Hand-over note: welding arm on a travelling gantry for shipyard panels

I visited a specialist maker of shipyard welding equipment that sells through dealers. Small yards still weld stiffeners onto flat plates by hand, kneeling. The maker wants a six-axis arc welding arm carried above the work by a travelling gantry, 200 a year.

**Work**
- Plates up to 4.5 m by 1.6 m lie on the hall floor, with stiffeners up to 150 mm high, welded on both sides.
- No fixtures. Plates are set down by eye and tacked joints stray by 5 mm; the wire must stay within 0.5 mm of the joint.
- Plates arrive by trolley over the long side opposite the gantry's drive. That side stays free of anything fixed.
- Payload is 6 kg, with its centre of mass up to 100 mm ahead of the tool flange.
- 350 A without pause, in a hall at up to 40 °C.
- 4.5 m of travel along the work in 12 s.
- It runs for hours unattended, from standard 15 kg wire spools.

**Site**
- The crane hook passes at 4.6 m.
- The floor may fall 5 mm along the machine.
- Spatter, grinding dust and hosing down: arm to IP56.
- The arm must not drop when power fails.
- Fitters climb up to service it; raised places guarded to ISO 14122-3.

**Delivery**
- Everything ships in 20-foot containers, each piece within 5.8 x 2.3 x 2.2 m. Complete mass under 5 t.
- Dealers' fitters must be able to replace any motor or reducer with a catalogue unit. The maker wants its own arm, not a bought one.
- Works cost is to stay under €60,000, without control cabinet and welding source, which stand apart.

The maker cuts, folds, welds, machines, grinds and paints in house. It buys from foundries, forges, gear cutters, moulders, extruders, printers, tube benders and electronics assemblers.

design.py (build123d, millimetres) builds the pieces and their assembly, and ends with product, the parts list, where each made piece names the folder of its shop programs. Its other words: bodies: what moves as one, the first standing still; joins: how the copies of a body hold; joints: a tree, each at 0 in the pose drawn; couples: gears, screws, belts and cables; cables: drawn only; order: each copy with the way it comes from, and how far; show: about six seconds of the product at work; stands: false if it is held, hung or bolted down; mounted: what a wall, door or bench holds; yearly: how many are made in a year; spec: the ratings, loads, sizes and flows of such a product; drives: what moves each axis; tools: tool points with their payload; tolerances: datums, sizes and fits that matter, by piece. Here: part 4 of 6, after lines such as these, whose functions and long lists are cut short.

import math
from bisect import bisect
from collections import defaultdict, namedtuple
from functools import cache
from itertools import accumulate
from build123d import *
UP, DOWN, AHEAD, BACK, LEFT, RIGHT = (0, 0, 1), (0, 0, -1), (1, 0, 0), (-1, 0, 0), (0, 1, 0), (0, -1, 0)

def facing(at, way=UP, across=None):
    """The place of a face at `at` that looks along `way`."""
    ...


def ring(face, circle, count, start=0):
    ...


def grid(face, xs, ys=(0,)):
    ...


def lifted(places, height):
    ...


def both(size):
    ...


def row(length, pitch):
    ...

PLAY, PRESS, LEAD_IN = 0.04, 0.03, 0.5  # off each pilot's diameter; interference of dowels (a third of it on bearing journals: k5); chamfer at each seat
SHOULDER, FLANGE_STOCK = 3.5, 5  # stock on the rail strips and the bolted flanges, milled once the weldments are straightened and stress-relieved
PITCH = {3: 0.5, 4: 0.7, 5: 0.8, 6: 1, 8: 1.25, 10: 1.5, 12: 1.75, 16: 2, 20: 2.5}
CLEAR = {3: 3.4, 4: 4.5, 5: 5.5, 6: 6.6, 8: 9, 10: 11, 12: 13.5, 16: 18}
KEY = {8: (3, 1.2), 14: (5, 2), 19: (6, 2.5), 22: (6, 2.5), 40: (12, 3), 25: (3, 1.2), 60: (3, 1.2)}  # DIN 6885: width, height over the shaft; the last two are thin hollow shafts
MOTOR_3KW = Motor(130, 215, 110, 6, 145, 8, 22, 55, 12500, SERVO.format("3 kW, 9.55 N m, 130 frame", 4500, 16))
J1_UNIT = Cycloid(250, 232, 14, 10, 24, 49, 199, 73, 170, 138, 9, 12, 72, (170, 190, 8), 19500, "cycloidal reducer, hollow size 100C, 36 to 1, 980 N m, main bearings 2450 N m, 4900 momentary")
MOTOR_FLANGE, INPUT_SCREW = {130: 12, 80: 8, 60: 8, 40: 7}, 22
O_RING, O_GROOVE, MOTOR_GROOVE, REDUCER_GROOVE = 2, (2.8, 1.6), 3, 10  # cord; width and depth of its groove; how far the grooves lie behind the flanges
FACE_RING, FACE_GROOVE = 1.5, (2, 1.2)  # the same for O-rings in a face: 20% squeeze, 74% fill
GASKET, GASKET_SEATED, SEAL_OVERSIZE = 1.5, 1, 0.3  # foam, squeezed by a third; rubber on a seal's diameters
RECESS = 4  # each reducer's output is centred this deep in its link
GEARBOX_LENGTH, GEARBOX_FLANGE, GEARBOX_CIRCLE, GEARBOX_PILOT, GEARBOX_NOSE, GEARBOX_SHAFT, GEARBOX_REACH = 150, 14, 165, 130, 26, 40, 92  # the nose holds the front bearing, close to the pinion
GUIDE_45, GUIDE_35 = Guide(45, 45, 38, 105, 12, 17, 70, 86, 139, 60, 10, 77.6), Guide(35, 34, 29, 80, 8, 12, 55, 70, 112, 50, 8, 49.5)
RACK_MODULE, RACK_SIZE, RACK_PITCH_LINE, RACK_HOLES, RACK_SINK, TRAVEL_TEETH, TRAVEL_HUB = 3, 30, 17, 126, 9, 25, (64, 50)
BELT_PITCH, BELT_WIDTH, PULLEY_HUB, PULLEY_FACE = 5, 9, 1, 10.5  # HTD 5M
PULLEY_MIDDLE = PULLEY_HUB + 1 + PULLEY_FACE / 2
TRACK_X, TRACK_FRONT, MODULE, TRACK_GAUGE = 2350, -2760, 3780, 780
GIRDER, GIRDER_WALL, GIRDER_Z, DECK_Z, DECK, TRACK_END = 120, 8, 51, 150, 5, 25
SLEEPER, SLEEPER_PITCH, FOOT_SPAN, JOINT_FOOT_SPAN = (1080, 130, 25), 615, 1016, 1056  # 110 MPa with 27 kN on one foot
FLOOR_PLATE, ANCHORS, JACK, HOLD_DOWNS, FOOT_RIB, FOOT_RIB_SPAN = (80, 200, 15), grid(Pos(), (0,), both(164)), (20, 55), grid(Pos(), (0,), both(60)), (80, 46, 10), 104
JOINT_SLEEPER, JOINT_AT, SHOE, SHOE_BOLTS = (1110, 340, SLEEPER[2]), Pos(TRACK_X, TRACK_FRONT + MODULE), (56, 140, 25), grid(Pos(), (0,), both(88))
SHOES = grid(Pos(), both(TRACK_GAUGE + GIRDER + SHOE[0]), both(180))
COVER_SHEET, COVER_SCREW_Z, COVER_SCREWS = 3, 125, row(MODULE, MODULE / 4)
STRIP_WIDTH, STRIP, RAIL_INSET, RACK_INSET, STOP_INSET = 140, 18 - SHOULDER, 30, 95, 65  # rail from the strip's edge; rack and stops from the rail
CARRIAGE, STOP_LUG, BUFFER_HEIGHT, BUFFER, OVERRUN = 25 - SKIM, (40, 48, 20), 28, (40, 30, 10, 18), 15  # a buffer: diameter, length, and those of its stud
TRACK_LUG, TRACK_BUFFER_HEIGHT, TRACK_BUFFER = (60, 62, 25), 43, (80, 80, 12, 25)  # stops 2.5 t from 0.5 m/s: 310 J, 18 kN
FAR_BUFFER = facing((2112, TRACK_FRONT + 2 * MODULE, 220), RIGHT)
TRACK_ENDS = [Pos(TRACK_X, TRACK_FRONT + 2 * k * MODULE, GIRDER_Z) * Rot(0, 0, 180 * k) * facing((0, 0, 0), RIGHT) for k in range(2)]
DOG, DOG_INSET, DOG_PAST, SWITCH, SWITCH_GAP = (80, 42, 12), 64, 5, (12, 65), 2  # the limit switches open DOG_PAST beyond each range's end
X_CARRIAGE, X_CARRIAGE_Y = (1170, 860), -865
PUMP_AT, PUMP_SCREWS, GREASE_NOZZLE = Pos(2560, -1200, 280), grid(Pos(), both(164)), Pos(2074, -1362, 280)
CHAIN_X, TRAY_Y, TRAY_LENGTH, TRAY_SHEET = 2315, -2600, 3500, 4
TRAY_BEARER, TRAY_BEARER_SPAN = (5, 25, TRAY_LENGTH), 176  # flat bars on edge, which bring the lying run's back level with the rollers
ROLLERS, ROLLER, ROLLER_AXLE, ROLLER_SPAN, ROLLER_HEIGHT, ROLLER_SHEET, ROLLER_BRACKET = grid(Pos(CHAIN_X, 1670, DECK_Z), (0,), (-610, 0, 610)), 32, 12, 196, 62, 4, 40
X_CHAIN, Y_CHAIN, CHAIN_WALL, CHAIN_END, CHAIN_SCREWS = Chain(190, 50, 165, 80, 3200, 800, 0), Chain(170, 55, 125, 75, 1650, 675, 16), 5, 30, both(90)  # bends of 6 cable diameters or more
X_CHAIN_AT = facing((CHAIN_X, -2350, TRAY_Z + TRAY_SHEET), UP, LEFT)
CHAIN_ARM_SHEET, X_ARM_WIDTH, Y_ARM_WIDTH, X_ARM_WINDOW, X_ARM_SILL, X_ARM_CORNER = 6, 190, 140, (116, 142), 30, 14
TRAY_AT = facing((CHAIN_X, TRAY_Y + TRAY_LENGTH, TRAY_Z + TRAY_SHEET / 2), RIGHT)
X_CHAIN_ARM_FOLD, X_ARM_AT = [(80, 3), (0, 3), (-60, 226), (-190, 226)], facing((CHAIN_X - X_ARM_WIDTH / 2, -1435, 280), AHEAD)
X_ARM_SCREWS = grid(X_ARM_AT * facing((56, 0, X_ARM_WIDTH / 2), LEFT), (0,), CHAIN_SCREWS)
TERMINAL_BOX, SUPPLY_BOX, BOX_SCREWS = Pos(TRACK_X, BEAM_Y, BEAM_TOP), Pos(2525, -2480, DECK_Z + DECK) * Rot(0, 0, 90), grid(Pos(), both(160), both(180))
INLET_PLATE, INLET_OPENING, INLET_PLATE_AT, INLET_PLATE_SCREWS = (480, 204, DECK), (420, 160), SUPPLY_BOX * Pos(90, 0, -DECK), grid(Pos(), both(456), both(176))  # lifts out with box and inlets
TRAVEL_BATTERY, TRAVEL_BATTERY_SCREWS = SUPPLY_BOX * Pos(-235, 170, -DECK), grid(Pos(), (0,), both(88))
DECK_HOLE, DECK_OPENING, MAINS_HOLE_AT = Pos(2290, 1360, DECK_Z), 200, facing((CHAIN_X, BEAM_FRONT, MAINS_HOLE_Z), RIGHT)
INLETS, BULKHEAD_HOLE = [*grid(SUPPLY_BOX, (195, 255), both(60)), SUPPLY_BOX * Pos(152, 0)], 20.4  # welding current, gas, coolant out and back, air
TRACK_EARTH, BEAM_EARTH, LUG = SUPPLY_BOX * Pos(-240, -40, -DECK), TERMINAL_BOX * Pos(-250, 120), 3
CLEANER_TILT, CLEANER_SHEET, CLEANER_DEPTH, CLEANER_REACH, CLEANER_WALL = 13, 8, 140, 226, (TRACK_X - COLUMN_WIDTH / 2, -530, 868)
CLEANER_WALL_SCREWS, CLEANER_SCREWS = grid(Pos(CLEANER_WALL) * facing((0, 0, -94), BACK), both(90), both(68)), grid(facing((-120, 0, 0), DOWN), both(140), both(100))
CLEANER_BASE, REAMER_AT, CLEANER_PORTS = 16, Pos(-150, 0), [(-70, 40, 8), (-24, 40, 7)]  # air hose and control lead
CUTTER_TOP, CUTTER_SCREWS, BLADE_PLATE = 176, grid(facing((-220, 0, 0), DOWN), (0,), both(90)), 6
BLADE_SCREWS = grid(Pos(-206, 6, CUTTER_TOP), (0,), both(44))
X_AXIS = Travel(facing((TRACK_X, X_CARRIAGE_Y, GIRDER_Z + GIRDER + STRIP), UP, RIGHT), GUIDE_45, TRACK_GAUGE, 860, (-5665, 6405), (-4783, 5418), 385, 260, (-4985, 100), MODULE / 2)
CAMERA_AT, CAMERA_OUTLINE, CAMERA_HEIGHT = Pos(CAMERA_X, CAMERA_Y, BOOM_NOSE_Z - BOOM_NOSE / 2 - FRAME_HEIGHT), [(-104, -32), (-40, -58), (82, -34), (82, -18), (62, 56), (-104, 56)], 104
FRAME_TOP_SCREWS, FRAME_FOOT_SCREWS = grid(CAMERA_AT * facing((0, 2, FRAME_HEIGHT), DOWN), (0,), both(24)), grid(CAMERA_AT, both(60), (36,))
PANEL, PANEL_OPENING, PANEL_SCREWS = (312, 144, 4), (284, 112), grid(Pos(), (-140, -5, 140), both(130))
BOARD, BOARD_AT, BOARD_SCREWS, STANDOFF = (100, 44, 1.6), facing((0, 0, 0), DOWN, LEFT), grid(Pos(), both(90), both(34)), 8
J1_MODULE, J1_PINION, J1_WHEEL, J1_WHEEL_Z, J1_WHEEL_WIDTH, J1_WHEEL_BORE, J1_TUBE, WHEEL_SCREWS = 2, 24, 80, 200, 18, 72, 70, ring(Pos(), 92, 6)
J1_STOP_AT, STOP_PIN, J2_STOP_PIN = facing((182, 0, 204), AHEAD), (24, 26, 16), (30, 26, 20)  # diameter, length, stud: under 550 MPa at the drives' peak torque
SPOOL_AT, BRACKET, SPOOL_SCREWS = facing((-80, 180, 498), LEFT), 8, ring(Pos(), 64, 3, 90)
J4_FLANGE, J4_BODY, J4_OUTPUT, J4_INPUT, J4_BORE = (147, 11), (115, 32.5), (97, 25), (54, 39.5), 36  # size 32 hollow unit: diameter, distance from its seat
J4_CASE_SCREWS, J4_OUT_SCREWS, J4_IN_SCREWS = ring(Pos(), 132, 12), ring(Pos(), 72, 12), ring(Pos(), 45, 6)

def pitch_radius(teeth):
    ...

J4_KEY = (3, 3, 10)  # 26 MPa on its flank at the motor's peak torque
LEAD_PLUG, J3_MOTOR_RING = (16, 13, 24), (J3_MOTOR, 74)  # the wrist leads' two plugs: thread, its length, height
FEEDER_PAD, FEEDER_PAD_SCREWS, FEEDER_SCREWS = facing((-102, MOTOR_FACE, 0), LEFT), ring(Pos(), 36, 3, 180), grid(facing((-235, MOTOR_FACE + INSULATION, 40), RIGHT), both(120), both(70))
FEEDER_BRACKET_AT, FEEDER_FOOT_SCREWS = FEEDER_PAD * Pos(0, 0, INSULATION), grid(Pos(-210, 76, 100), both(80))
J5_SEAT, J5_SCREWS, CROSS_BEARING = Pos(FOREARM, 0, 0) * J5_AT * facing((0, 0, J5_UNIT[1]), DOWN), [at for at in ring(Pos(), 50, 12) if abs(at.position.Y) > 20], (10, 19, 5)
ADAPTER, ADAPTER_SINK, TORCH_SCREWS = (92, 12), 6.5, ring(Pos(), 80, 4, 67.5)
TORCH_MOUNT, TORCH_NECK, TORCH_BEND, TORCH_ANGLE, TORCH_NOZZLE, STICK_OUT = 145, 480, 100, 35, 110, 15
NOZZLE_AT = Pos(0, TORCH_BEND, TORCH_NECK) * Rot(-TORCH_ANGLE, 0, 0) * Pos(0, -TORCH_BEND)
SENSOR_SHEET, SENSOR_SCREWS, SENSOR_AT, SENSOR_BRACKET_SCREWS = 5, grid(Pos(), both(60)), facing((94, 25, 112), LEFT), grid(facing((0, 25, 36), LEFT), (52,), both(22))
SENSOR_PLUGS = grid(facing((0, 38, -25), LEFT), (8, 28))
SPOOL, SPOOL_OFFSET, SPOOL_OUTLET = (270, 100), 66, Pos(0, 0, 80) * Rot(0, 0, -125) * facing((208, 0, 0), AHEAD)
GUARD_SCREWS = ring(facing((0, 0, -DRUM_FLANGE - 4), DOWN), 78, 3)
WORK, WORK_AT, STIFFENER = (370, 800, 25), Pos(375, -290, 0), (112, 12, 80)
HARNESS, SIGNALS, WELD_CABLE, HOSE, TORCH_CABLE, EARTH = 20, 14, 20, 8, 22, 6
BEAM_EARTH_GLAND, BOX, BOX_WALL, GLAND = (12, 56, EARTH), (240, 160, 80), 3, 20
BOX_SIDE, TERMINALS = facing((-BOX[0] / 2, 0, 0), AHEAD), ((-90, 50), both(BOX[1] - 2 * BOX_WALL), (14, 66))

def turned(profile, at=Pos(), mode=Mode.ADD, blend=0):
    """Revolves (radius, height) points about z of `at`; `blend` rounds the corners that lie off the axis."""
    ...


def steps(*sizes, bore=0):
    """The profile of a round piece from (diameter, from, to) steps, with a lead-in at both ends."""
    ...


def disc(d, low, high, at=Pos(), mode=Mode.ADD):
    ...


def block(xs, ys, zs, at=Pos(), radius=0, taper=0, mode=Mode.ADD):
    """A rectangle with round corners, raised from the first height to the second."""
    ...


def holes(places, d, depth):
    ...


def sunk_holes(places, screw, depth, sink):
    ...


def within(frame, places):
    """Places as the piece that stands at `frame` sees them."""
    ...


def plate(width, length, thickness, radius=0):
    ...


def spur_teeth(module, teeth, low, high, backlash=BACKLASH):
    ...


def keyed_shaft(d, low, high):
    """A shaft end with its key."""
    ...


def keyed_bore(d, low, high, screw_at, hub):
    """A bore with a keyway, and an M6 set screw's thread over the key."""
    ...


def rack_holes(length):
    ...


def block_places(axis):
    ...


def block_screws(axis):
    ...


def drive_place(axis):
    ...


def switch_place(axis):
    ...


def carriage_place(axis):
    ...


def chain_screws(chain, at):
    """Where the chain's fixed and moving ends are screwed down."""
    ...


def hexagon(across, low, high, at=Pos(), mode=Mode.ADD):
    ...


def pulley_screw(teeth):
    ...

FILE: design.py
def make_torch_neck():
    with BuildPart() as neck:
        turned(steps((30, TORCH_MOUNT, 175), (23, 175, 265), (27, 265, 305)))
        with BuildLine(Plane.YZ) as path:
            straight = Line((0, 300), (0, TORCH_NECK))
            JernArc(straight @ 1, straight % 1, TORCH_BEND, -TORCH_ANGLE)
        with BuildSketch(Plane.XY.offset(300)):
            Circle(8)
        sweep(path=path.wire())
        turned([(0, -2), (12, -2), (12, TORCH_NOZZLE - 25), (9, TORCH_NOZZLE), (7.5, TORCH_NOZZLE), (7.5, TORCH_NOZZLE - 20), (3, TORCH_NOZZLE - 20), (3, TORCH_NOZZLE), (0.6, TORCH_NOZZLE + 2), (0.6, TORCH_NOZZLE + STICK_OUT), (0, TORCH_NOZZLE + STICK_OUT)], NOZZLE_AT)
    return neck.part


def make_seam_sensor():
    with BuildPart() as sensor:
        block(both(104), (-92, 20), (-50, 0))
        fillet(sensor.edges(), 5)
        block(both(84), both(30), (-2, 0), facing((0, -92, -25), RIGHT), radius=3, mode=Mode.SUBTRACT)  # window of laser and camera
        for at in SENSOR_PLUGS:
            disc(12, -20, 0, at)
        holes(SENSOR_SCREWS, 5, 12)
    return sensor.part


def make_camera():
    with BuildPart() as camera:
        with BuildSketch():
            Polygon(*CAMERA_OUTLINE, align=None)
            fillet(vertices(), 6)
        extrude(amount=-CAMERA_HEIGHT, taper=5)
        for x in (-66, -18, 34):  # two lenses and the projector
            disc(34, -CAMERA_HEIGHT, 4 - CAMERA_HEIGHT, Pos(x, 12), Mode.SUBTRACT)
        holes(within(CAMERA_AT, FRAME_FOOT_SCREWS), 6, 12)
    return camera.part


def make_cleaner_frame():
    """Foot, spine, guard and head of the torch cleaning station; the head's vee and ram clamp the nozzle over the reamer."""
    with BuildPart() as frame:
        block((-180, -92), both(CLEANER_DEPTH + 4), (96, 176), radius=4)
        block((-178, -80), both(CLEANER_DEPTH), (96, 176), radius=2, mode=Mode.SUBTRACT)
        block((-234, 0), both(CLEANER_DEPTH), (0, CLEANER_BASE), radius=5)
        block((-106, 0), both(CLEANER_DEPTH), (0, 40), radius=5)
        block((-120, -106), both(110), (0, 236))
        block((-184, -106), both(96), (172, 236), radius=4)
        block((-140, 0), both(CLEANER_DEPTH), (236, 250), radius=8)
        for lip in ((40, 48), (228, 236)):  # the valve box sits on these
            block((-104, -2), both(CLEANER_DEPTH - 4), lip, radius=4)
        block((-170, -106), both(44), (128, 138), radius=4)  # collar of the air motor
        turned(steps((20, 8, CLEANER_BASE), (26, CLEANER_BASE, 138)), REAMER_AT, Mode.SUBTRACT)
        block(both(30), both(30), (172, 250), REAMER_AT * Rot(0, 0, 45), radius=4, mode=Mode.SUBTRACT)
        turned(steps((44, 46, 62), (20, 62, 68)), REAMER_AT * facing((-4, 0, 206), RIGHT))  # clamp cylinder
        for x, y, d in CLEANER_PORTS:
            hexagon(d + 10, 250, 256, Pos(x, y))
            disc(d + 6, 256, 270, Pos(x, y))
        holes(CLEANER_SCREWS, 8, 14)
        holes(CUTTER_SCREWS, CLEAR[6], CLEANER_BASE)
    return frame.part


def make_cleaner_valve_box():
    with BuildPart() as box:
        block((-106, 0), both(CLEANER_DEPTH), (40, 236), radius=6)
        block((-104, -2), both(CLEANER_DEPTH - 4), (40, 236), radius=4, mode=Mode.SUBTRACT)
        for at in grid(facing((-53, -CLEANER_DEPTH / 2, 130), RIGHT), both(60), both(80)):  # screw heads
            disc(9, -1, 2, at)
    return box.part


def make_cleaner_reamer():
    """The air motor on its lifting slide, with the fluted reamer."""
    with BuildPart() as reamer:
        turned(steps((20, 8, 34), (46, 34, 128), (26, 128, 152), (14, 152, 204)), REAMER_AT)
        block((-136, -120), both(56), (50, 116), radius=3)
        for at in ring(REAMER_AT, 16, 2):
            disc(9, 168, 204, at, Mode.SUBTRACT)
    return reamer.part


def make_wire_cutter():
    """The cutter's cylinder in its case, beside the bin for the wire ends; the wire's tip is checked by the light barrier of the upright portal."""
    upright = Pos(-200, 64, CUTTER_TOP + BLADE_PLATE) * Rot(0, CLEANER_TILT, 0) * facing((0, 0, 0), RIGHT)
    with BuildPart() as cutter:
        block((-44, 32), (-30, 132), (0, 12), upright, radius=6)
        block((-34, 22), (-40, 104), (0, 12), upright, radius=4, mode=Mode.SUBTRACT)
        block((-250, -162), (52, 64), (CUTTER_TOP, 192))
        split(bisect_by=Plane.XY.offset(CUTTER_TOP))
        block((-276, -194), both(CLEANER_DEPTH - 10), (CLEANER_BASE, CUTTER_TOP), radius=5)
        block((-272, -236), both(92), (30, CUTTER_TOP), radius=3, mode=Mode.SUBTRACT)
        holes(lifted(CUTTER_SCREWS, -CLEANER_BASE) + BLADE_SCREWS, 6, 16)
    return cutter.part


def make_cutter_blades():
    top = CUTTER_TOP + BLADE_PLATE
    with BuildPart() as blades:
        block((-276, -194), (-65, 50), (CUTTER_TOP, top), radius=5)
        block((-268, -240), both(60), (CUTTER_TOP, top), radius=4, mode=Mode.SUBTRACT)
        with BuildSketch(Plane.YZ.offset(-264)):
            for s in (1, -1):
                Polygon(*[(s * y, top + z) for y, z in ((4, 0), (46, 0), (46, 12), (18, 12))][::s], align=None)
        extrude(amount=44)
        turned(steps((22, 0, 24), (12, 24, 40)), Pos(-208, -44, top))  # air fitting
        holes(lifted(BLADE_SCREWS, BLADE_PLATE), CLEAR[6], BLADE_PLATE)
    return blades.part


def make_workpiece():
    x, thickness, height = STIFFENER
    with BuildPart() as work:
        plate(*WORK, radius=25)
        block((x, x + thickness), both(WORK[1] - 60), (WORK[2], WORK[2] + height))
    return work.part


def make_roller_axle():
    """With the inner rings of the roller's two bearings."""
    with BuildPart() as axle:
        turned(steps((ROLLER_AXLE, *both(ROLLER_SPAN))))
        for end in (Pos(), FLIP):
            disc(20, ROLLER_SPAN / 2 - 16, ROLLER_SPAN / 2 - 8, end)
            holes([end * Pos(0, 0, ROLLER_SPAN / 2)], 6, 15)
    return axle.part


def make_chain_roller():
    end = ROLLER_SPAN / 2 - 3
    with BuildPart() as roller:
        turned(steps((ROLLER, -end, end), bore=ROLLER_AXLE + 0.4))
        disc(ROLLER - 4, 18 - end, end - 18, mode=Mode.SUBTRACT)
        for side in (Pos(), FLIP):
            disc(20.1, end - 13.1, end - 4.9, side, Mode.SUBTRACT)
    return roller.part


def rail_profile(g, play):
    w, n, h = g.width / 2 + play, 0.37 * g.width + play, g.height
    half = [(w, 0), (w, 0.45 * h), (n, 0.58 * h), (n, 0.68 * h), (w, 0.8 * h), (w, h + play)]
    with BuildSketch(Plane.YZ) as profile:
        Polygon(*half, *[(-y, z) for y, z in half[::-1]], align=None)
    return profile.sketch


def make_rail(axis):
    g, length = axis.guide, axis.rail[1]
    with BuildPart() as rail:
        extrude(rail_profile(g, 0), length, dir=AHEAD)
        sunk_holes(grid(Pos(0, 0, g.height), row(length, g.pitch)), g.screw, g.height, g.sink)
    return rail.part


def make_rail_block(g):
    with BuildPart() as runner:
        block(both(0.7 * g.block_length), both(g.block_width), (0.14 * g.total, g.total))
        block(both(g.block_length), both(g.block_width - 2), (0.14 * g.total, g.total - 2))
        extrude(rail_profile(g, 0.1), g.block_length, both=True, mode=Mode.SUBTRACT)
        holes(grid(Pos(0, 0, g.total), both(g.holes), both(g.holes)), g.block_screw, 1.7 * g.block_screw)
    return runner.part


def make_rack(axis):
    (start, length), m = axis.rack, RACK_MODULE
    pitch, slope, tip = math.pi * m, math.tan(math.radians(20)), RACK_PITCH_LINE + m
    first = (axis.drive - start) % pitch + pitch
    gaps = [(first + k * pitch + s * (pitch / 4 + h * slope), RACK_PITCH_LINE + h) for k in range(int((length - first) / pitch)) for s, h in ((-1, m), (-1, -1.25 * m), (1, -1.25 * m), (1, m))]
    with BuildPart() as rack:
        extrude(Face(Wire.make_polygon([(0, tip - RACK_SIZE), (length, tip - RACK_SIZE), (length, tip), *gaps[::-1], (0, tip)])), RACK_SIZE, dir=UP)
        sunk_holes(grid(Pos(0, 0, RACK_SIZE), rack_holes(length)), 8, RACK_SIZE, RACK_SINK)
    return rack.part


def make_travel_pinion():
    with BuildPart() as gear:
        spur_teeth(RACK_MODULE, TRAVEL_TEETH, 0, RACK_SIZE - 2)
        disc(TRAVEL_HUB[0], 1, TRAVEL_HUB[1])
        keyed_bore(GEARBOX_SHAFT, 0, TRAVEL_HUB[1], TRAVEL_HUB[1] - 11, TRAVEL_HUB[0])
    return gear.part


def make_gearbox_housing():
    m = MOTOR_3KW
    with BuildPart() as case:
        turned(steps((GEARBOX_PILOT, -GEARBOX_NOSE, 0), (190, 0, GEARBOX_FLANGE), (140, GEARBOX_FLANGE, GEARBOX_LENGTH - 39)))
        block(both(m.frame), both(m.frame), (GEARBOX_LENGTH - 40, GEARBOX_LENGTH), radius=12)
        turned(steps((GEARBOX_SHAFT + 0.1, -GEARBOX_NOSE - 1, 29.8), (90.4, 29.8, 70.2), (40.3, 70.2, GEARBOX_LENGTH - 7), (m.pilot, GEARBOX_LENGTH - 7, GEARBOX_LENGTH + 1)), mode=Mode.SUBTRACT)
        holes(ring(Pos(0, 0, GEARBOX_LENGTH), m.circle, 4, 45), m.screw, 16)
        holes(ring(Pos(0, 0, GEARBOX_FLANGE), GEARBOX_CIRCLE, 4), CLEAR[10], GEARBOX_FLANGE)
    return case.part


def make_gearbox_output():
    with BuildPart() as shaft:
        keyed_shaft(GEARBOX_SHAFT, 20, GEARBOX_REACH)
        disc(GEARBOX_SHAFT - PLAY / 2, -30, 21)
        disc(90, -70, -30)  # planet carrier
    return shaft.part


def make_gearbox_input():
    m = MOTOR_3KW
    with BuildPart() as sun:
        turned(steps((40, 9, GEARBOX_LENGTH - 70.4)))
        disc(m.shaft, 9, m.reach, mode=Mode.SUBTRACT)
        block((0, m.shaft / 2 + KEY[m.shaft][1] + 0.3), both(KEY[m.shaft][0]), (9, m.reach), mode=Mode.SUBTRACT)
    return sun.part


def make_buffer(d, length, stud, reach):
    with BuildPart() as buffer:
        turned(steps((stud, -reach, 0), (d, 0, length)))
    return buffer.part


def make_limit_switch():
    with BuildPart() as switch:
        turned(steps((SWITCH[0], 0, SWITCH[1])))
    return switch.part


def make_grease_pump():
    with BuildPart() as pump:
        plate(190, 60, 6, radius=8)
        block(both(124), both(124), (0, 140), radius=14)
        holes(lifted(PUMP_SCREWS, 6), CLEAR[8], 6)
    return pump.part


def make_grease_tank():
    with BuildPart() as tank:
        disc(130, 140, 330)
        fillet(tank.edges().sort_by(Axis.Z)[-1], 14)
        disc(122, 140, 318, mode=Mode.SUBTRACT)
    return tank.part


def make_grease_nozzle():
    with BuildPart() as nozzle:
        turned(steps((6, -62, -12), (10, -12, 0), (12, 0, 20)))
        hexagon(14, 0, 8)
        disc(3, -62, 20, mode=Mode.SUBTRACT)
    return nozzle.part


def chain_link(chain, length):
    with BuildPart() as link:
        block(both(length), both(chain.width), both(chain.height))
        block(both(length), both(chain.width - 20), both(chain.height - 2 * CHAIN_WALL), mode=Mode.SUBTRACT)
        block((-length / 2, 10 - length / 2), both(chain.width - 20), both(chain.height), mode=Mode.SUBTRACT)
        for y in both(chain.width):
            block(both(length / 2), (y - 2, y + 2), both(chain.height / 4), mode=Mode.SUBTRACT)
    return link.part


def make_chain_run(chain, moving):
    """A cable chain's lying run, or its bend and upper run, which travel as one with the carriage."""
    c, length = chain.height / 2, chain.moving if moving else chain.fixed
    fall = lambda x: chain.sag * math.sin(math.pi / 2 * min(1, max(0, (x - 2 * chain.link) / (length - 3 * chain.link)))) ** 2
    pins = [Vector(x, 0, c + (2 * chain.radius - fall(x)) * moving) for x in range(0, length + 1, chain.link)]
    with BuildPart() as run:
        for start, end in zip(pins, pins[1:]):
            with Locations(Plane((start + end) / 2, end - start, (end - start).cross(Vector(LEFT))).location):
                add(chain_link(chain, chain.link + 2 * (start.Z != end.Z)))
        if moving:
            with BuildSketch(Plane.YZ.shift_origin((0, 0, c + 2 * chain.radius))):
                Rectangle(chain.width, chain.height)
                Rectangle(chain.width - 20, chain.height - 2 * CHAIN_WALL, mode=Mode.SUBTRACT)
            revolve(axis=Axis((0, 0, c + chain.radius), RIGHT), revolution_arc=180)
            for angle in row(180, math.degrees(chain.link / chain.radius)):
                block(both(6), both(chain.width - 20), (0, 2 * chain.radius), Pos(0, 0, c + chain.radius) * Rot(0, -angle, 0), mode=Mode.SUBTRACT)
            split(bisect_by=Plane.XY.offset(chain.height + 0.2))
        ends = chain_screws(chain, Pos())[moving]
        holes(lifted(ends, CHAIN_WALL), CLEAR[5], CHAIN_WALL)
        holes(lifted(ends, chain.height), 14, CHAIN_WALL)
    return run.part


def make_terminal_box(floor, side):
    """With a cable gland at each of the ways through its floor and its side."""
    with BuildPart() as box:
        plate(190, 198, BOX_WALL, radius=6)
        plate(*BOX, radius=8)
        block(both(BOX[0] - 2 * BOX_WALL), both(BOX[1] - 2 * BOX_WALL), (BOX_WALL, BOX[2] - BOX_WALL), radius=5, mode=Mode.SUBTRACT)
        block(*TERMINALS)  # the terminal rails and the earth bar
        for wall, ways in ((Pos(), floor), (BOX_SIDE, side)):
            for x, y, d in ways:
                hexagon(d + 10, -6, 0, wall * Pos(x, y))
                disc(d + 8, -GLAND, -6, wall * Pos(x, y))
                disc(d, -GLAND, BOX_WALL, wall * Pos(x, y), Mode.SUBTRACT)
        holes(lifted(BOX_SCREWS, BOX_WALL), CLEAR[5], BOX_WALL)
    return box.part


def make_travel_battery():
    with BuildPart() as box:
        plate(30, 102, BOX_WALL, radius=6)
        plate(46, 72, 32, radius=4)
        holes(lifted(TRAVEL_BATTERY_SCREWS, BOX_WALL), CLEAR[5], BOX_WALL)
    return box.part


def make_grommet(hole, panel, ways=()):
    """A flange on the panel's face and a barb behind it; without ways it only lines the edge."""
    r = hole / 2 + SEAL_OVERSIZE
    with BuildPart() as grommet:
        turned([(0, 3), (r + 6, 3), (r + 6, 0), (r, 0), (r, -panel), (r + 0.5, -panel), (r - 1, -panel - 3), (0, -panel - 3)])
        for x, y, d in ways or [(0, 0, hole - 8)]:
            holes([Pos(x, y, 3)], d, panel + 6)
    return grommet.part


def make_earth_lug():
    with BuildPart() as lug:
        block((-5.5, 9), both(11), (0, LUG), radius=3)
        disc(EARTH + 1, 7, 22, facing((0, 0, LUG + 2.5), AHEAD))
        holes([Pos(0, 0, LUG)], CLEAR[5], LUG)
    return lug.part


# ======== Parts list and order of assembly
WHITE, TEAL, RED, YELLOW, BLACK = "#eceeee paint", "#00a0a4 paint", "#dc4c3c paint", "#f0c828 paint", "black paint"
STEEL, IRON, CAST_ALUMINIUM, ALUMINIUM, GEAR_STEEL, SHAFT_STEEL = "mild steel S235", "ductile iron", "aluminium A356", "aluminium 6061-T6", "case-hardening steel 16MnCr5", "alloy steel 42CrMo4"
STRONG_STEEL, LAMINATE, FOAM = "structural steel S355", "phenolic laminate", "foam"  # closed-cell EPDM
FLIP = Rot(180, 0, 0)
PIECES, PLACES, BODIES, JOINS = {}, defaultdict(list), defaultdict(list, track=[]), []


def made(material, finish, *names):
    for name in names:
        PIECES[name] = {"folder": name.lower().replace(" ", "_"), "material": material, "finish": finish}


def bought(name, sold_as, grams, finish="grey steel", material="steel", threads=(), **more):
    PIECES[name] = {"bought": sold_as, "grams": round(grams, 1), "finish": finish, "material": material, **({"threads": list(threads)} if threads else {}), **more}


def point(frame, *xyz):
    return [round(v, 3) for v in (frame * Pos(*xyz)).position]


def heading(frame, way=UP):
    return [round(v, 6) for v in ((frame * Pos(*way)).position - frame.position).normalized()]


def threads(places, d, depth, male=False, pitch=None):
    return [{"male": male, "d": d, "pitch": pitch or PITCH[d], "from": point(at, 0, 0, 0), "to": point(at, 0, 0, -depth)} for at in places]


def put(name, on, places, way=None, travel=300):
    """Places copies on a body and gives their step; they come along their own z unless `way` says otherwise."""
    places = places if isinstance(places, list) else [places]
    names = [f"{name}-{len(PLACES[name]) + k + 1}" for k in range(len(places))]
    PLACES[name] += places
    BODIES[on] += names
    return {"put": names, "from": list(way or heading(places[0])), "travel": travel}


def together(*parts):
    return {**parts[0], "put": [name for part in parts for name in part["put"]]}


def group(name, way, travel, *parts):
    return [{"group": name, "steps": list(parts)}, {"put": ["@" + name], "from": list(way), "travel": travel}]


def screws(name, d, length, on, places, grip=0, travel=None):
    """Grade 12.9, zinc flake coated. All screws and set screws are fitted with medium-strength thread lock; the earth screws have a toothed lug instead."""
    PIECES[name] = {"bought": f"ISO4762 M{d}x{length}", "finish": "zinc steel"}
    return put(name, on, lifted(places, grip), travel=travel or length + 40)


def sideways(step, centre, reach):
    """A step for each screw of a ring that comes in from the side, then along its own axis."""
    places = PLACES[step["put"][0].rpartition("-")[0]]
    outward = [Vector(at.position.X, at.position.Y).normalized() for at in within(centre, places)]
    return [{"put": [name], "path": [[step["travel"] * v for v in step["from"]], [reach * v for v in heading(centre, way)]]} for name, way in zip(step["put"], outward)]


def set_screw(name, d, length, on, at):
    PIECES[name] = {"bought": f"ISO4026 M{d}x{length}", "finish": "blackened steel"}
    return put(name, on, at, travel=length + 6)


def standard(name, sold_as, on, places, travel=60):
    PIECES[name] = {"bought": sold_as, "finish": "zinc steel"}
    return put(name, on, places, travel=travel)


def on_face(face, pattern):
    return [face * at for at in pattern]


def last(name):
    return f"{name}-{len(PLACES[name])}"


def joined(kind, step, *others):
    """Joins each copy of a step to the others; a piece's name stands for its latest copy."""
    JOINS.extend([name, other if other[-1].isdigit() else last(other), kind] for name in step["put"] for other in others)
    return step


def welded(step, *others):  # MAG fillet welds
    return joined("weld", step, *others)


def bearing(name, kind, size, outer, inner, at, way=None, travel=60):
    grams = 0.0022 * (size[1] ** 2 - size[0] ** 2) * size[2]
    for part in ("outer", "inner"):
        bought(f"{name} {part} ring", "{} {} x {} x {}".format(kind, *size), grams, "ground steel", "bearing steel")
    return together(put(name + " outer ring", outer, at, way, travel), put(name + " inner ring", inner, at))


def seal(name, size, on, at, into, way=None):
    bought(name, "rotary shaft seal {} x {} x {}, FKM".format(*size), 0.0015 * (size[1] ** 2 - size[0] ** 2) * size[2], "black rubber", "rubber")
    return joined("press", put(name, on, at, way, 120), into)


def o_ring(name, pilot, on, seat, behind=MOTOR_GROOVE):
    bought(name, f"O-ring {pilot - 2 * O_RING} x {O_RING}, FKM", 0.017 * pilot, "black rubber", "rubber")
    return put(name, on, seat * Pos(0, 0, -behind), heading(seat, DOWN), 150)


def face_ring(on, frame, face, bore):
    bought(f"Face O-ring {bore}", f"O-ring {bore} x {FACE_RING}, FKM", 0.01 * bore, "black rubber", "rubber")
    return put(f"Face O-ring {bore}", on, frame * face * Pos(0, 0, FACE_RING / 2 - FACE_GROOVE[1]), travel=150)


def grommet(name, on, at, into):
    return joined("press", put(name, on, at, travel=12), into)


def earth_point(on, at):
    """On bare metal: the paint is masked under the lug."""
    return [put("Earth lug", on, at, travel=40), screws("Earth screw", 5, 8, on, [at], LUG)]


def bulkheads(on, places, wall):
    fittings = [put(name, on, at, travel=60) for name, at in zip(("Welding socket", "Gas coupling", "Coolant coupling", "Coolant coupling", "Air coupling"), places)]
    return [*fittings, put("Bulkhead nut", on, [at * Pos(0, 0, -wall) * FLIP for at in places], travel=40)]


def motor(name, m, on, rotor, seat, plugs=0, key=0):
    """A servo motor on its seat, with its plugs and its shaft's key turned so many degrees."""
    at = seat * Rot(0, 0, plugs) * FLIP
    bought(name + " stator", m.name, 0.58 * m.grams, BLACK)
    bought(name + " rotor", m.name, 0.24 * m.grams, "bright steel")
    bought(name + " brake", m.name, 0.15 * m.grams, BLACK)
    bought(name + " encoder", m.name, 0.03 * m.grams, "black plastic", "PA6")
    return together(put(name + " stator", on, at, heading(seat)), put(name + " brake", on, at), put(name + " encoder", on, at), put(name + " rotor", rotor, seat * Rot(0, 0, key) * FLIP))


def cycloid(joint, u, case_on, at, carrier_on, carrier_at, *inside):
    bought(joint + " reducer case", u.name, 0.4 * u.grams, "blackened steel")
    bought(joint + " reducer carrier", u.name, 0.56 * u.grams, "ground steel", threads=threads(ring(Pos(), u.out_circle, u.out_count), u.out_screw, 22))
    return [together(put(joint + " reducer case", case_on, at), put(joint + " reducer carrier", carrier_on, carrier_at), *inside),
            seal(joint + " output seal", u.seal, case_on, at * Pos(0, 0, -RECESS - 6) * FLIP, joint + " reducer case", heading(at)), o_ring(joint + " O-ring", u.pilot, case_on, at, u.seat + REDUCER_GROOVE)]

def coaxial_drive(joint, u, name, m, on, seat, plugs, length):
    bought(joint + " input gear", u.name, 0.04 * u.grams, "ground steel", threads=threads([facing((m.shaft / 2 + 9, 0, INPUT_SCREW), AHEAD)], 6, 6.2))
    return [*group(joint + " drive", heading(seat), 300, motor(name, m, on, joint + " rotor", seat, plugs), *([o_ring("Motor O-ring", m.pilot, on, seat)] if m.spigot > MOTOR_GROOVE else []),
                   put(joint + " input gear", joint + " rotor", seat * FLIP),
                   set_screw("Key set screw", 6, 6, joint + " rotor", seat * FLIP * facing((m.shaft / 2 + KEY[m.shaft][1] + 6, 0, INPUT_SCREW), AHEAD))),
            screws(joint + " motor screw", m.screw, length, on, ring(seat, m.circle, 4, 45), MOTOR_FLANGE[m.frame], 260)]


def steel_pulley(name, teeth, bore, fixing, holes=()):
    r = pitch_radius(teeth)
    bought(name, f"steel timing pulley HTD 5M, {teeth} teeth, 9 mm belt, bore {bore} with {fixing}", 0.29 * (r * r - bore * bore / 4), "blackened steel", threads=holes)


def pulley(name, teeth, bore, on, at, screw, fixing="keyway and set screw"):
    """A toothed pulley and the set screw that bears on its shaft's key."""
    steel_pulley(name, teeth, bore, fixing, threads([pulley_screw(teeth)], 4, pitch_radius(teeth) - 2.8 - bore / 2))
    tip = bore / 2 + KEY[bore][1]
    return [put(name, on, at, travel=60), set_screw(f"Pulley set screw {screw}", 4, screw, on, at * facing((tip + screw, 0, PULLEY_MIDDLE), AHEAD))]


def cross_pin(name, length, on, at, z, *through):
    return joined("press", put(name, on, at * facing((-length / 2, 0, z), AHEAD), travel=length + 10), *through)


def belt(name, sizes, on, at):
    bought(name, f"timing belt HTD 5M, 9 wide, endless, {sizes.teeth * BELT_PITCH} long, {sizes.teeth} teeth", 0.18 * sizes.teeth, "black rubber", "rubber", flexible=True)
    return {"put": put(name, on, at * Pos(0, 0, PULLEY_MIDDLE))["put"], "in_place": "wound"}  # an endless belt, laid over the pulleys with the motor slid in


made(STEEL, TEAL, "Floor plate", "Foot rib", "Tray bearer", "Roller bracket", "Cleaner bracket", "Joint shoe", "Track girder", "Supply deck", "Inlet plate", "Track deck", "Track end", "Track strip", "Track lug", "Stop lug", "Limit dog", "Column carriage", "Column foot", "Column front", "Column rear", "Column back", "Column haunch", "Column head",
     "Beam seat", "Gusset", "Beam bottom", "Beam top", "Front web", "Rear web", "Diaphragm", "Platform deck", "Platform side", "Platform end", "Beam strip", "Cross carriage", "Robot shelf", "Shelf rib", "Hand hole cover")
made(STRONG_STEEL, TEAL, "Sleeper", "Joint sleeper", "Beam chain arm")
made(STRONG_STEEL, RED, "Post foot")
made(STEEL, WHITE, "Camera frame", "Camera cheek", "Camera hanger", "Camera cradle")
made(STEEL, RED, "Rail cover", "Chain tray", "Track chain arm", "End cap", "End cap lid", "Railing post", "Hand rail", "Knee rail", "Toe board", "Boom foot", "Boom post", "Camera boom", "Boom gusset", "Boom end", "Boom nose")
made(STEEL, YELLOW, "Rung", "Rung foot")
made(STEEL, WHITE, "Connector plate", "Battery hatch", "Shoulder cap", "Elbow cap")
made(STEEL, BLACK, "Spool bracket", "Feeder bracket", "Sensor bracket")
made(STEEL, "zinc steel", "J4 motor plate", "Wrist motor plate")
made(IRON, WHITE, "Base", "Turret", "Upper arm")
made(CAST_ALUMINIUM, WHITE, "Elbow housing", "Forearm", "Wrist housing", "Side cover")
made(ALUMINIUM, WHITE, "Forearm flange")
made(ALUMINIUM, "aluminium", "J4 input tube")
made(LAMINATE, "#3c2c20 plastic", "Torch adapter", "Feeder insulator")
made("stainless steel 304", "ground steel", "J4 sleeve")
made(GEAR_STEEL, "ground steel", "J1 centre gear", "J1 pinion", "J6 pinion shaft", "J6 gear")
made(SHAFT_STEEL, "bright steel", "Cross shaft", "Pinion bush")
made(SHAFT_STEEL, "blackened steel", "Tool flange", "J6 bearing cap")
made("PA12", WHITE, "J2 dust cover", "Elbow cover")
made("PA12", "black plastic", "Harness guide")
made(FOAM, "black rubber", "Panel gasket", "Hatch gasket", "Side gasket", "Elbow gasket", "Forearm baffle")
made("FR4", "green", "Battery board")
made(ALUMINIUM, "hard anodised aluminium", "J1 sleeve")

GEARBOX, FEEDER, SPOOL_HOLDER, TORCH = "planetary gearbox size 140, 20 to 1, 600 N m, taper roller output bearings 14 kN", "robot wire feeder, four rolls, 24 V 80 W, with encoder and gas valve", "wire spool holder with braked hub and clear guard", "water-cooled robot torch 500 A, long neck, with breakaway mount"
PUMP, CARRYING_ROLLER = "electric grease pump 24 V 30 W, with a 2 litre tank", "conveyor roller 32 x 190 on sealed ball bearings, axle 12 tapped M6"
CLEANER = "torch cleaning station, air 6 bar, valves 24 V 10 W, with nozzle clamp, reamer, wire cutter and tip gauge"
J4_WAVE, J5_WAVE = "strain wave reducer, hollow unit 32, 50 to 1, 76 N m, bore 36", "strain wave reducer, flat hollow-shaft unit 20, 50 to 1, 17 N m, with crossed roller bearing"
bought("Buffer", "rubber buffer 40 x 30, stud M10", 70, "black rubber", "rubber", threads([Pos()], *BUFFER[2:], True))
bought("Chain roller", CARRYING_ROLLER, 330, RED)
bought("Roller axle", CARRYING_ROLLER, 200, "zinc steel", threads=threads(lifted([Pos(), FLIP], ROLLER_SPAN / 2), 6, 15))
bought("Track buffer", "cellular polyurethane crane buffer 80 x 80, stud M12, 700 J", 400, "#c83c32 plastic", "polyurethane", threads([Pos()], *TRACK_BUFFER[2:], True))
bought("Limit switch", "inductive proximity switch M12x1, 24 V, normally closed, range 4 mm", 30, "bright steel", "brass", threads([Pos(0, 0, SWITCH[1] - 5)], SWITCH[0], SWITCH[1] - 10, True, 1))
bought("Grease pump", PUMP, 3500, BLACK, "aluminium")
bought("Grease tank", PUMP, 2000, "#c8d4dc plastic", "PC")
bought("Grease nozzle", "rack greasing nozzle M10, for tube 6", 25, "brass", "brass", threads([Pos()], 10, 12, True))
bought("Deck grommet", "open grommet for a hole of 200 in plate 5", 55, "black rubber", "rubber")
bought("Column grommet", "open grommet for a hole of 150 in plate 10", 50, "black rubber", "rubber")
bought("Beam grommet", "open grommet for a hole of 150 in plate 8", 45, "black rubber", "rubber")
bought("Hose grommet", "split grommet for a hole of 60, four ways", 45, "black rubber", "rubber")
bought("Earth lug", "toothed ring terminal M5, 10 mm2", 5, "bright steel", "copper")
bought("Gearbox housing", GEARBOX, 11000, "aluminium", threads=threads(ring(Pos(0, 0, GEARBOX_LENGTH), MOTOR_3KW.circle, 4, 45), 8, 16))
bought("Gearbox output", GEARBOX, 3600, "ground steel")
bought("Gearbox input", GEARBOX, 500, "ground steel")
bought("Supply box", "terminal box 240 x 160 x 80, IP65, with earth bar, four side and seven floor glands", 2400, "light grey paint")
bought("Travel battery", "battery box for two absolute encoders, 3.6 V, fused, IP65, with lead", 90, "black plastic", "ABS")
bought("Terminal box", "terminal box 240 x 160 x 80, IP65, with earth bar, eight side and two floor glands", 2400, "light grey paint")
bought("Grease plug", "taper screw plug DIN906 M10x1, steel, hexagon socket 5", 4, "zinc steel", threads=threads([Pos()], 10, 8, True, 1))
for name, (d, length, stud) in (("Stop pin", STOP_PIN), ("J2 stop pin", J2_STOP_PIN)):
    bought(name, f"stop pin grade 10.9 with polyurethane sleeve {d} x {length}, stud M{stud}", 0.33 * stud ** 2, "black plastic", threads=threads([Pos()], stud, stud, True))
bought("Standoff", "male-female hexagon standoff M3 x 8 + 4, brass", 1.6, "brass", "brass", threads([Pos()], 3, PANEL[2], True) + threads([Pos(0, 0, STANDOFF)], 3, 6))
bought("Power socket", "heavy-duty connector size 24 B, keyed, IP65, six modules: 3 poles 70 A, 2 x 3 poles 40 A, 8 poles 25 A, 2 x 12 poles 10 A, and earth, 400 V", 380, "grey paint", "aluminium")
bought("Signal socket", "heavy-duty connector size 24 B, keyed, IP65, six modules: 3 x 20 screened poles, 12 poles 10 A, two for Ethernet", 360, "grey paint", "aluminium")
bought("Rating plate", "blank anodised rating plate 88 x 54 x 1", 13, "aluminium", "aluminium")
bought("Crane sign", "printed aluminium sign 200 x 140 x 3, yellow: lock off the crane before climbing up", 225, YELLOW, "aluminium")
bought("Round pin", "locating pin, head 12 g6 x 18, shank 10 m6 x 18, hardened", 26, "ground steel", "hardened steel")
bought("Diamond pin", "diamond locating pin, head 11.9 x 18, shank 10 m6 x 18, hardened", 23, "ground steel", "hardened steel")
bought("Welding socket", "welding current bulkhead socket 500 A, in an insulating body", 150, "black plastic", "PA6-GF30", threads([Pos()], 20, 20, True, 1.5))
bought("Gas coupling", "shielding gas bulkhead coupling", 120, "brass", "brass", threads([Pos()], 20, 20, True, 1.5))
bought("Coolant coupling", "coolant bulkhead coupling", 110, "brass", "brass", threads([Pos()], 20, 20, True, 1.5))
bought("Bulkhead nut", "lock nut M20x1.5, brass", 38, "brass", "brass", threads([Pos(0, 0, 10)], 20, 10, False, 1.5))
bought("Elbow junction", "angled hood with cable glands, IP65; the harness's cores branch in it uncut, with no contacts", 260, "dark grey paint", "aluminium")
bought("Wrist power plug", "keyed circular bulkhead connector M16x1.5 with its plug, 8 poles, 250 V 5 A", 45, "bright steel", "brass", threads([Pos()], *LEAD_PLUG[:2], True, 1.5))
bought("Wrist signal plug", "keyed, screened circular bulkhead connector M16x1.5 with its plug, 19 poles, 60 V 1 A", 45, "bright steel", "brass", threads([Pos()], *LEAD_PLUG[:2], True, 1.5))
bought("Elbow grommet", "wiper grommet for a hole of 30 and a cable of 22", 8, "black rubber", "rubber")
bought("Core plug", "soft blanking plug for a hole of 28", 4, "black rubber", "TPE")
bought("Insulating bush", "flanged insulating bush for M8, 12 x 13, glass-filled", 2, "#b89858 plastic", "PPS-GF40")
bought("Bush shim", "ground shim 21 x 26 x 0.5, from a set in steps of 0.02", 0.7, "bright steel")
bought("J4 key", "parallel key DIN6885 A {}x{}x{}".format(*J4_KEY), 0.7, "bright steel")
bought("Mitre shim", "ground shim 10 x 13 x 1, from a set in steps of 0.02", 0.4, "bright steel")
bought("Harness clamp", "split cable entry plate for twelve lines, with sealing collar", 20, "black plastic", "PA6")
bought("Post plug", "soft plug for tube 42 x 3", 14, RED, "TPE")
bought("Hand rail plug", "ribbed plug for tube 50 x 30 x 2", 14, RED, "TPE")
bought("Lead clip", "cable tie saddle 14 x 40, nylon", 6, "white plastic", "PA6")
bought("Sealing cap", "sealing cap 30 x 5, NBR on steel", 5, WHITE, "rubber")
bought("J1 centre tube", J1_UNIT.name, 0.04 * J1_UNIT.grams, "ground steel", threads=threads(lifted(WHEEL_SCREWS, J1_WHEEL_Z), 6, 10))
bought("J4 reducer housing", J4_WAVE, 3060)
bought("J4 reducer output", J4_WAVE, 900, "bright steel", threads=threads(lifted(J4_OUT_SCREWS, J4_OUTPUT[1]), 5, 7.5))
bought("J4 wave generator", J4_WAVE, 400, "bright steel", threads=threads(on_face(facing((0, 0, -J4_INPUT[1]), DOWN), J4_IN_SCREWS), 4, 6.5))
bought("J5 reducer housing", J5_WAVE, 440)
bought("J5 reducer output", J5_WAVE, 220, "bright steel", threads=threads(on_face(facing((0, 0, 0), DOWN), J5_SCREWS), 4, 8))
bought("J5 wave generator", J5_WAVE, 110, "bright steel")
bought("Mitre gear", "mitre bevel gear module 1.25, 20 teeth, bore 10, teeth case-hardened and lapped in pairs, hub soft", 22, "ground steel", "hardened steel")
bought("Spool hub", SPOOL_HOLDER, 640, "black plastic", "PA6-GF30", threads([at * FLIP for at in SPOOL_SCREWS], 8, 14))
bought("Spool drum", SPOOL_HOLDER, 260, "black plastic", "PA6-GF30", threads([Pos(0, 0, SPOOL[1] + 16)], 50, 20, True, 3))
bought("Spool guard", SPOOL_HOLDER, 400, "clear", "PC", threads(GUARD_SCREWS, 4, 4))
bought("Spool nut", SPOOL_HOLDER, 90, "dark grey plastic", "PA6-GF30", threads([Pos(0, 0, 17)], 50, 17, False, 3))
bought("Wire spool", "spool of welding wire 1.2 mm, 15 kg", 700, "#d8d2c8 plastic", "PS")
bought("Wire coil", "spool of welding wire 1.2 mm, 15 kg", 15000, "bright steel")
bought("Feeder housing", FEEDER, 1700, "#c83030 paint", "aluminium")
bought("Feed rolls", FEEDER, 520, "ground steel", "hardened steel")
bought("Feeder levers", FEEDER, 180, "dark grey paint", "aluminium")
bought("Feeder motor", FEEDER, 3600, BLACK, "aluminium", threads(lifted(FEEDER_SCREWS, -BRACKET), 8, 14) + threads(FEEDER_FOOT_SCREWS, 6, 14))
bought("Torch mount", TORCH, 1100, "dark grey steel", "aluminium", threads(on_face(Pos(0, 0, -ADAPTER[1]), SENSOR_BRACKET_SCREWS), 5, 12))
bought("Torch neck", TORCH, 750, "chrome", "copper")
bought("Seam sensor", "laser seam tracking sensor 24 V", 620, "#1c2438 paint", "aluminium", threads(SENSOR_SCREWS, 5, 12))
bought("Camera", "structured-light 3D camera 24 V, range 1.2 to 3 m", 1600, "dark grey paint", "aluminium", threads(within(CAMERA_AT, FRAME_FOOT_SCREWS), 6, 12))
bought("Cleaner frame", CLEANER, 6200, "aluminium", "aluminium", threads(CLEANER_SCREWS, 8, 14))
bought("Cleaner valve box", CLEANER, 1450, "#0858a8 paint")
bought("Cleaner reamer", CLEANER, 1300, "dark grey steel")
bought("Wire cutter", CLEANER, 2600, "light grey paint", "aluminium", threads(lifted(CUTTER_SCREWS, -CLEANER_BASE) + BLADE_SCREWS, 6, 16))
bought("Cutter blades", CLEANER, 700, "blackened steel", "hardened steel")
bought("Cleaner grommet", "split grommet for a hole of 40, two ways", 25, "black rubber", "rubber")
bought("Air coupling", "compressed air bulkhead coupling, 10 bar", 110, "brass", "brass", threads([Pos()], 20, 20, True, 1.5))
bought("Workpiece", "ship's plate with a tacked stiffener", 63500, prop=True)
PIECES.update({name + " dowel": {"bought": "ISO2338 " + size} for name, size in (("Track", "12x45"), ("Column", "16x35"), ("Mitre", "3x20"), ("Pulley", "3x30"), ("Forearm", "6x16"), ("Tool", "4x16"))})


# ---- Travel axes
def strips(axis, start, length):
    """The seat strips under the rack's rail, and those under the other rail."""
    y, starts = axis.gauge / 2 + RAIL_INSET - STRIP_WIDTH / 2, [x - axis.strip / 2 for x in row(length, axis.strip)]
    return grid(axis.frame * Pos(start, -y), starts), grid(axis.frame * Pos(start + length, y) * Rot(0, 0, 180), starts)


def on_strips(name, on, places, strip, axis):
    """Lugs and dogs are welded on the rib of the strip under them."""
    under = lambda at: next(k + 1 for k, place in enumerate(PLACES[strip]) for x, y, _ in [(place.inverse() * at).position] if 0 < x < axis.strip and abs(y) < STRIP_WIDTH)
    return [welded(put(name, on, at, heading(axis.frame)), f"{strip}-{under(at)}") for at in places]


def end_stops(axis):
    """The faces of the two lugs that the carriage's own lug would meet, through the buffers."""
    reach = OVERRUN + BUFFER[1] + STOP_LUG[2] / 2
    return [axis.frame * Pos(end + s * reach, axis.gauge / 2 - STOP_INSET, SHOULDER + STOP_LUG[1] / 2) * Rot(0, 0, 90 + 90 * s) * facing((0, 0, 0), AHEAD) for end, s in zip(axis.range, (-1, 1))]


def striker(axis):
    return axis.frame * facing((STOP_LUG[2] / 2, axis.gauge / 2 - STOP_INSET, axis.guide.total - STOP_LUG[1] / 2), BACK)


def limit_dogs(axis):
    x, y, _ = switch_place(axis).position
    return [axis.frame * facing((x + end + s * (DOG_PAST + DOG[0] / 2), y + DOG[2] / 2, SHOULDER + DOG[1] / 2), RIGHT) for end, s in zip(axis.range, (-1, 1))]


def guideway(name, axis, fixed, moving, rail_screw):
    g, out, rails, rack = axis.guide, heading(axis.frame), grid(axis.frame, axis.rail[:1], both(axis.gauge)), axis.frame * Pos(axis.rack[0], RACK_INSET - axis.gauge / 2)
    guide = f"profile rail and carriage {g.size}, standard, {axis.rail[1]} long, {g.kn} kN"
    bought(name + " rail", guide, 0.0062 * g.width * g.height * axis.rail[1], "ground steel", "bearing steel")
    bought(name + " rail block", guide, 0.03 * g.size ** 3, "ground steel", "bearing steel", threads(grid(Pos(0, 0, g.total), both(g.holes), both(g.holes)), g.block_screw, 1.7 * g.block_screw))
    bought(name + " rack", f"straight rack, module {RACK_MODULE}, {axis.rack[1]} long, hardened and ground", 6.3 * axis.rack[1], "blackened steel", "hardened steel")
    bought(name + " pinion", f"spur pinion, module {RACK_MODULE}, {TRAVEL_TEETH} teeth, hardened and ground, bore 40 with keyway", 1100, "blackened steel", "hardened steel", threads([facing((TRAVEL_HUB[0] / 2, 0, TRAVEL_HUB[1] - 11), AHEAD)], 6, 8.7))
    guides = together(put(name + " rail", fixed, rails), put(name + " rail block", moving, on_face(axis.frame, block_places(axis))))
    hidden = lambda x: abs(abs(axis.rail[0] + x) - axis.wheelbase / 2) < g.block_length / 2 + g.screw
    free, covered = [screws(name + " rail screw", g.screw, rail_screw, fixed, [rail * Pos(x, 0) for rail in rails for x in row(axis.rail[1], g.pitch) if hidden(x) == under], g.height - g.sink) for under in (False, True)]
    return [guides, free, {**covered, "aside": {runner: [-axis.wheelbase / 2 * v for v in heading(axis.frame, AHEAD)] for runner in guides["put"][2:]}},  # the blocks are slid along for these
            put(name + " rack", fixed, rack), screws("Rack screw", 8, 35, fixed, grid(rack, rack_holes(axis.rack[1])), RACK_SIZE - RACK_SINK)]


def travel_drive(name, axis, on, motor_name, m, block_screw):
    at, switch = carriage_place(axis) * drive_place(axis), carriage_place(axis) * switch_place(axis)
    seat, pinion = at * Pos(0, 0, GEARBOX_LENGTH), at * Pos(0, 0, 2 - CARRIAGE - axis.guide.total) * Rot(0, 0, -90)
    return [screws(name + " block screw", axis.guide.block_screw, block_screw, on, on_face(carriage_place(axis), block_screws(axis))),
            *group(name + " gearbox", heading(at), 500, together(put("Gearbox housing", on, at), put("Gearbox output", name + " pinion", at * Rot(0, 0, -90) * FLIP), put("Gearbox input", name + " rotor", seat * FLIP)),
                   put(name + " pinion", name + " pinion", pinion, heading(at, DOWN), 80),
                   set_screw("Key set screw", 6, 6, name + " pinion", pinion * facing((GEARBOX_SHAFT / 2 + KEY[GEARBOX_SHAFT][1] + 6, 0, TRAVEL_HUB[1] - 11), AHEAD))),
            screws("Gearbox screw", 10, 35, on, ring(at, GEARBOX_CIRCLE, 4), GEARBOX_FLANGE, 200), motor(motor_name, m, on, name + " rotor", seat, 90 if name == "X" else -90),
            screws("Travel motor screw", 8, 25, on, ring(seat, m.circle, 4, 45), MOTOR_FLANGE[m.frame], 260),
            put("Limit switch", on, switch * Pos(0, 0, SHOULDER + DOG[1] + SWITCH_GAP - axis.guide.total - CARRIAGE), travel=80), standard("Switch nut", "ISO4035 M12x1", on, switch)]


def chain_run(name, chain, at, on, moving, way=UP):
    sold_as = f"cable chain {chain.width} x {chain.height}, bend radius {chain.radius}, for free and gliding runs, with separators and a strain relief comb at each end"
    bought(name, sold_as, 0.016 * chain.width * (chain.moving + math.pi * chain.radius if moving else chain.fixed), "black plastic", "PA6-GF30")
    return [put(name, on, at, way), screws("Chain screw", 5, 10, on, chain_screws(chain, at)[moving], CHAIN_WALL, 70)]


def feet_under(sleepers, span=FOOT_SPAN):
    feet = [foot * Pos(0, 0, SLEEPER[2]) for at in sleepers for foot in ring(at, span, 2)]
    return [standard("Foot nut", "ISO4035 M20", "track", feet), standard("Jack screw", "ISO4017 M{}x{}".format(*JACK), "track", lifted(feet, FLOOR_PLATE[2] + JACK[1] - GIRDER_Z)),
            put("Floor plate", "track", lifted(feet, -GIRDER_Z), DOWN), screws("Hold-down screw", 12, 50, "track", [foot * at for foot in feet for at in HOLD_DOWNS])]


def foot_ribs(sleepers, ties, girders):
    """Two ribs on each end of each sleeper, against its girder."""
    ribs = [facing(((TRACK_GAUGE + GIRDER) / 2, y + FOOT_RIB[2] / 2, SLEEPER[2]), RIGHT) for y in both(FOOT_RIB_SPAN)]
    return together(*[welded(put("Foot rib", "track", on_face(at * Rot(0, 0, turn), ribs), UP), tie, girder) for at, tie in zip(sleepers, ties) for turn, girder in zip((180, 0), girders)])


def chain_rollers():
    axes = [at * facing((0, 0, ROLLER_HEIGHT), AHEAD) for at in ROLLERS]
    return [*[together(put("Roller axle", "track", at, UP), put("Chain roller", f"roller {k + 1}", at)) for k, at in enumerate(axes)],
            *[screws("Roller screw", 6, 16, "track", [at * end for at in axes], ROLLER_SPAN / 2 + ROLLER_SHEET, 30) for end in (Pos(), FLIP)]]


def track_steps():
    starts, sleepers = (TRACK_FRONT, TRACK_FRONT + MODULE), grid(JOINT_AT * Pos(0, 0, GIRDER_Z - SLEEPER[2]), (0,), [k * SLEEPER_PITCH for k in range(-6, 7) if k])
    girders = [Pos(TRACK_X, y + MODULE / 2, GIRDER_Z + GIRDER / 2) * Rot(0, 0, turn) * facing((-TRACK_GAUGE / 2, MODULE / 2, 0), RIGHT) for y in starts for turn in (0, 180)]
    edge, lanes = X_CARRIAGE[0] / 2, (FAR_BUFFER.position.X - TRACK_X, TRACK_GAUGE / 2 - STOP_INSET)
    near_stop = X_AXIS.frame * facing((X_AXIS.range[1] + edge + OVERRUN + TRACK_BUFFER[1], lanes[1], SHOULDER + TRACK_LUG[1] / 2), BACK, RIGHT)
    strikers = [X_AXIS.frame * facing((s * edge, lane, GUIDE_45.total - TRACK_LUG[1] / 2), (-s, 0, 0)) for s, lane in zip((-1, 1), lanes)]
    joint, shoes = JOINT_AT * Pos(0, 0, GIRDER_Z - SLEEPER[2]), on_face(JOINT_AT, lifted(SHOES, GIRDER_Z))
    order = group("track joint", UP, 300, put("Joint sleeper", "track", joint), *feet_under([joint], JOINT_FOOT_SPAN))
    for k, (y, deck) in enumerate(zip(starts, ("Supply deck", "Track deck"))):
        pair, ties = [f"Track girder-{2 * k + n}" for n in (1, 2)], put("Sleeper", "track", sleepers[6 * k:6 * k + 6])
        seats = [welded(put("Track strip", "track", at), girder) for places, girder in zip(strips(X_AXIS, X_CARRIAGE_Y - y - MODULE, MODULE), pair) for at in places]
        bed = [ties, welded(put("Track girder", "track", girders[2 * k:2 * k + 2], UP), *ties["put"]), welded(put(deck, "track", Pos(TRACK_X, y + MODULE / 2, DECK_Z - DECK)), *pair),
               *[welded(put("Joint shoe", "track", at), girder) for at, girder in zip(shoes[k::2], pair)], foot_ribs(sleepers[6 * k:6 * k + 6], ties["put"], pair),
               *seats, welded(put("Track end", "track", TRACK_ENDS[k]), *pair, deck, *seats[1 - k]["put"], *seats[2 + k]["put"]), *on_strips("Limit dog", "track", [limit_dogs(X_AXIS)[1 - k]], "Track strip", X_AXIS)]
        if k == 0:
            bearers = welded(put("Tray bearer", "track", grid(TRAY_AT, both(TRAY_BEARER_SPAN), (-(TRAY_SHEET + TRAY_BEARER[1]) / 2,)), UP), deck)
            bed += [*on_strips("Track lug", "track", [near_stop * Pos(0, 0, -TRACK_LUG[2])], "Track strip", X_AXIS), bearers, welded(put("Chain tray", "track", TRAY_AT, UP), *bearers["put"])]
        else:
            bed += [welded(put("Roller bracket", "track", [at * facing((0, ROLLER_BRACKET / 2, 0), RIGHT) for at in ROLLERS], UP), deck), grommet("Deck grommet", "track", DECK_HOLE, deck)]
        order += group(f"track module {k + 1}", UP, 300, *bed, *feet_under(sleepers[6 * k:6 * k + 6]))
    order += [screws("Joint bolt", 16, 50, "track", [shoe * at for shoe in shoes for at in SHOE_BOLTS], SHOE[2]),
              *[joined("press", put("Track dowel", "track", at * Pos(0, 0, -20), travel=60), f"Joint shoe-{k + 1}", "Joint sleeper") for k, at in enumerate(shoes[::2] + shoes[1::2])]]
    order = [*order, *chain_rollers(), *guideway("X", X_AXIS, "track", "gantry", 35),
             *[put("Track buffer", "track", at, travel=40) for at in (near_stop * Pos(0, TRACK_BUFFER_HEIGHT - TRACK_LUG[1] / 2), FAR_BUFFER)], *chain_run("Track chain", X_CHAIN, X_CHAIN_AT, "track", False),
             *group("inlets", UP, 200, put("Inlet plate", "track", INLET_PLATE_AT), *bulkheads("track", INLETS, DECK),
                    put("Supply box", "track", SUPPLY_BOX), screws("Box screw", 5, 8, "track", on_face(SUPPLY_BOX, BOX_SCREWS), BOX_WALL)),
             screws("Cover screw", 6, 10, "track", on_face(INLET_PLATE_AT, INLET_PLATE_SCREWS), DECK), *earth_point("track", TRACK_EARTH),
             put("Travel battery", "track", TRAVEL_BATTERY), screws("Box screw", 5, 8, "track", on_face(TRAVEL_BATTERY, TRAVEL_BATTERY_SCREWS), BOX_WALL),
             *group("column carriage", UP, 300, put("Column carriage", "gantry", carriage_place(X_AXIS)), welded(put("Track lug", "gantry", strikers, DOWN), "Column carriage")),
             *travel_drive("X", X_AXIS, "gantry", "Motor 3 kW", MOTOR_3KW, 40), put("Grease nozzle", "gantry", GREASE_NOZZLE, travel=100),
             together(put("Grease pump", "gantry", PUMP_AT), put("Grease tank", "gantry", PUMP_AT)), screws("Pump screw", 8, 20, "gantry", on_face(PUMP_AT, PUMP_SCREWS), 6),
             put("Track chain arm", "gantry", X_ARM_AT, UP), screws("Chain arm screw, thread lock", 8, 20, "gantry", X_ARM_SCREWS, CHAIN_ARM_SHEET),
             *chain_run("Track chain loop", X_CHAIN, X_CHAIN_AT, "gantry", True)]
    for girder in girders:
        at = girder * Pos(-(GIRDER + COVER_SHEET) / 2, COVER_SCREW_Z - GIRDER_Z - GIRDER / 2)
        order += [put("Rail cover", "track", at, heading(at, BACK)), screws("Cover screw", 6, 10, "track", [at * facing((-COVER_SHEET / 2, 0, z), BACK) for z in COVER_SCREWS])]
    return order
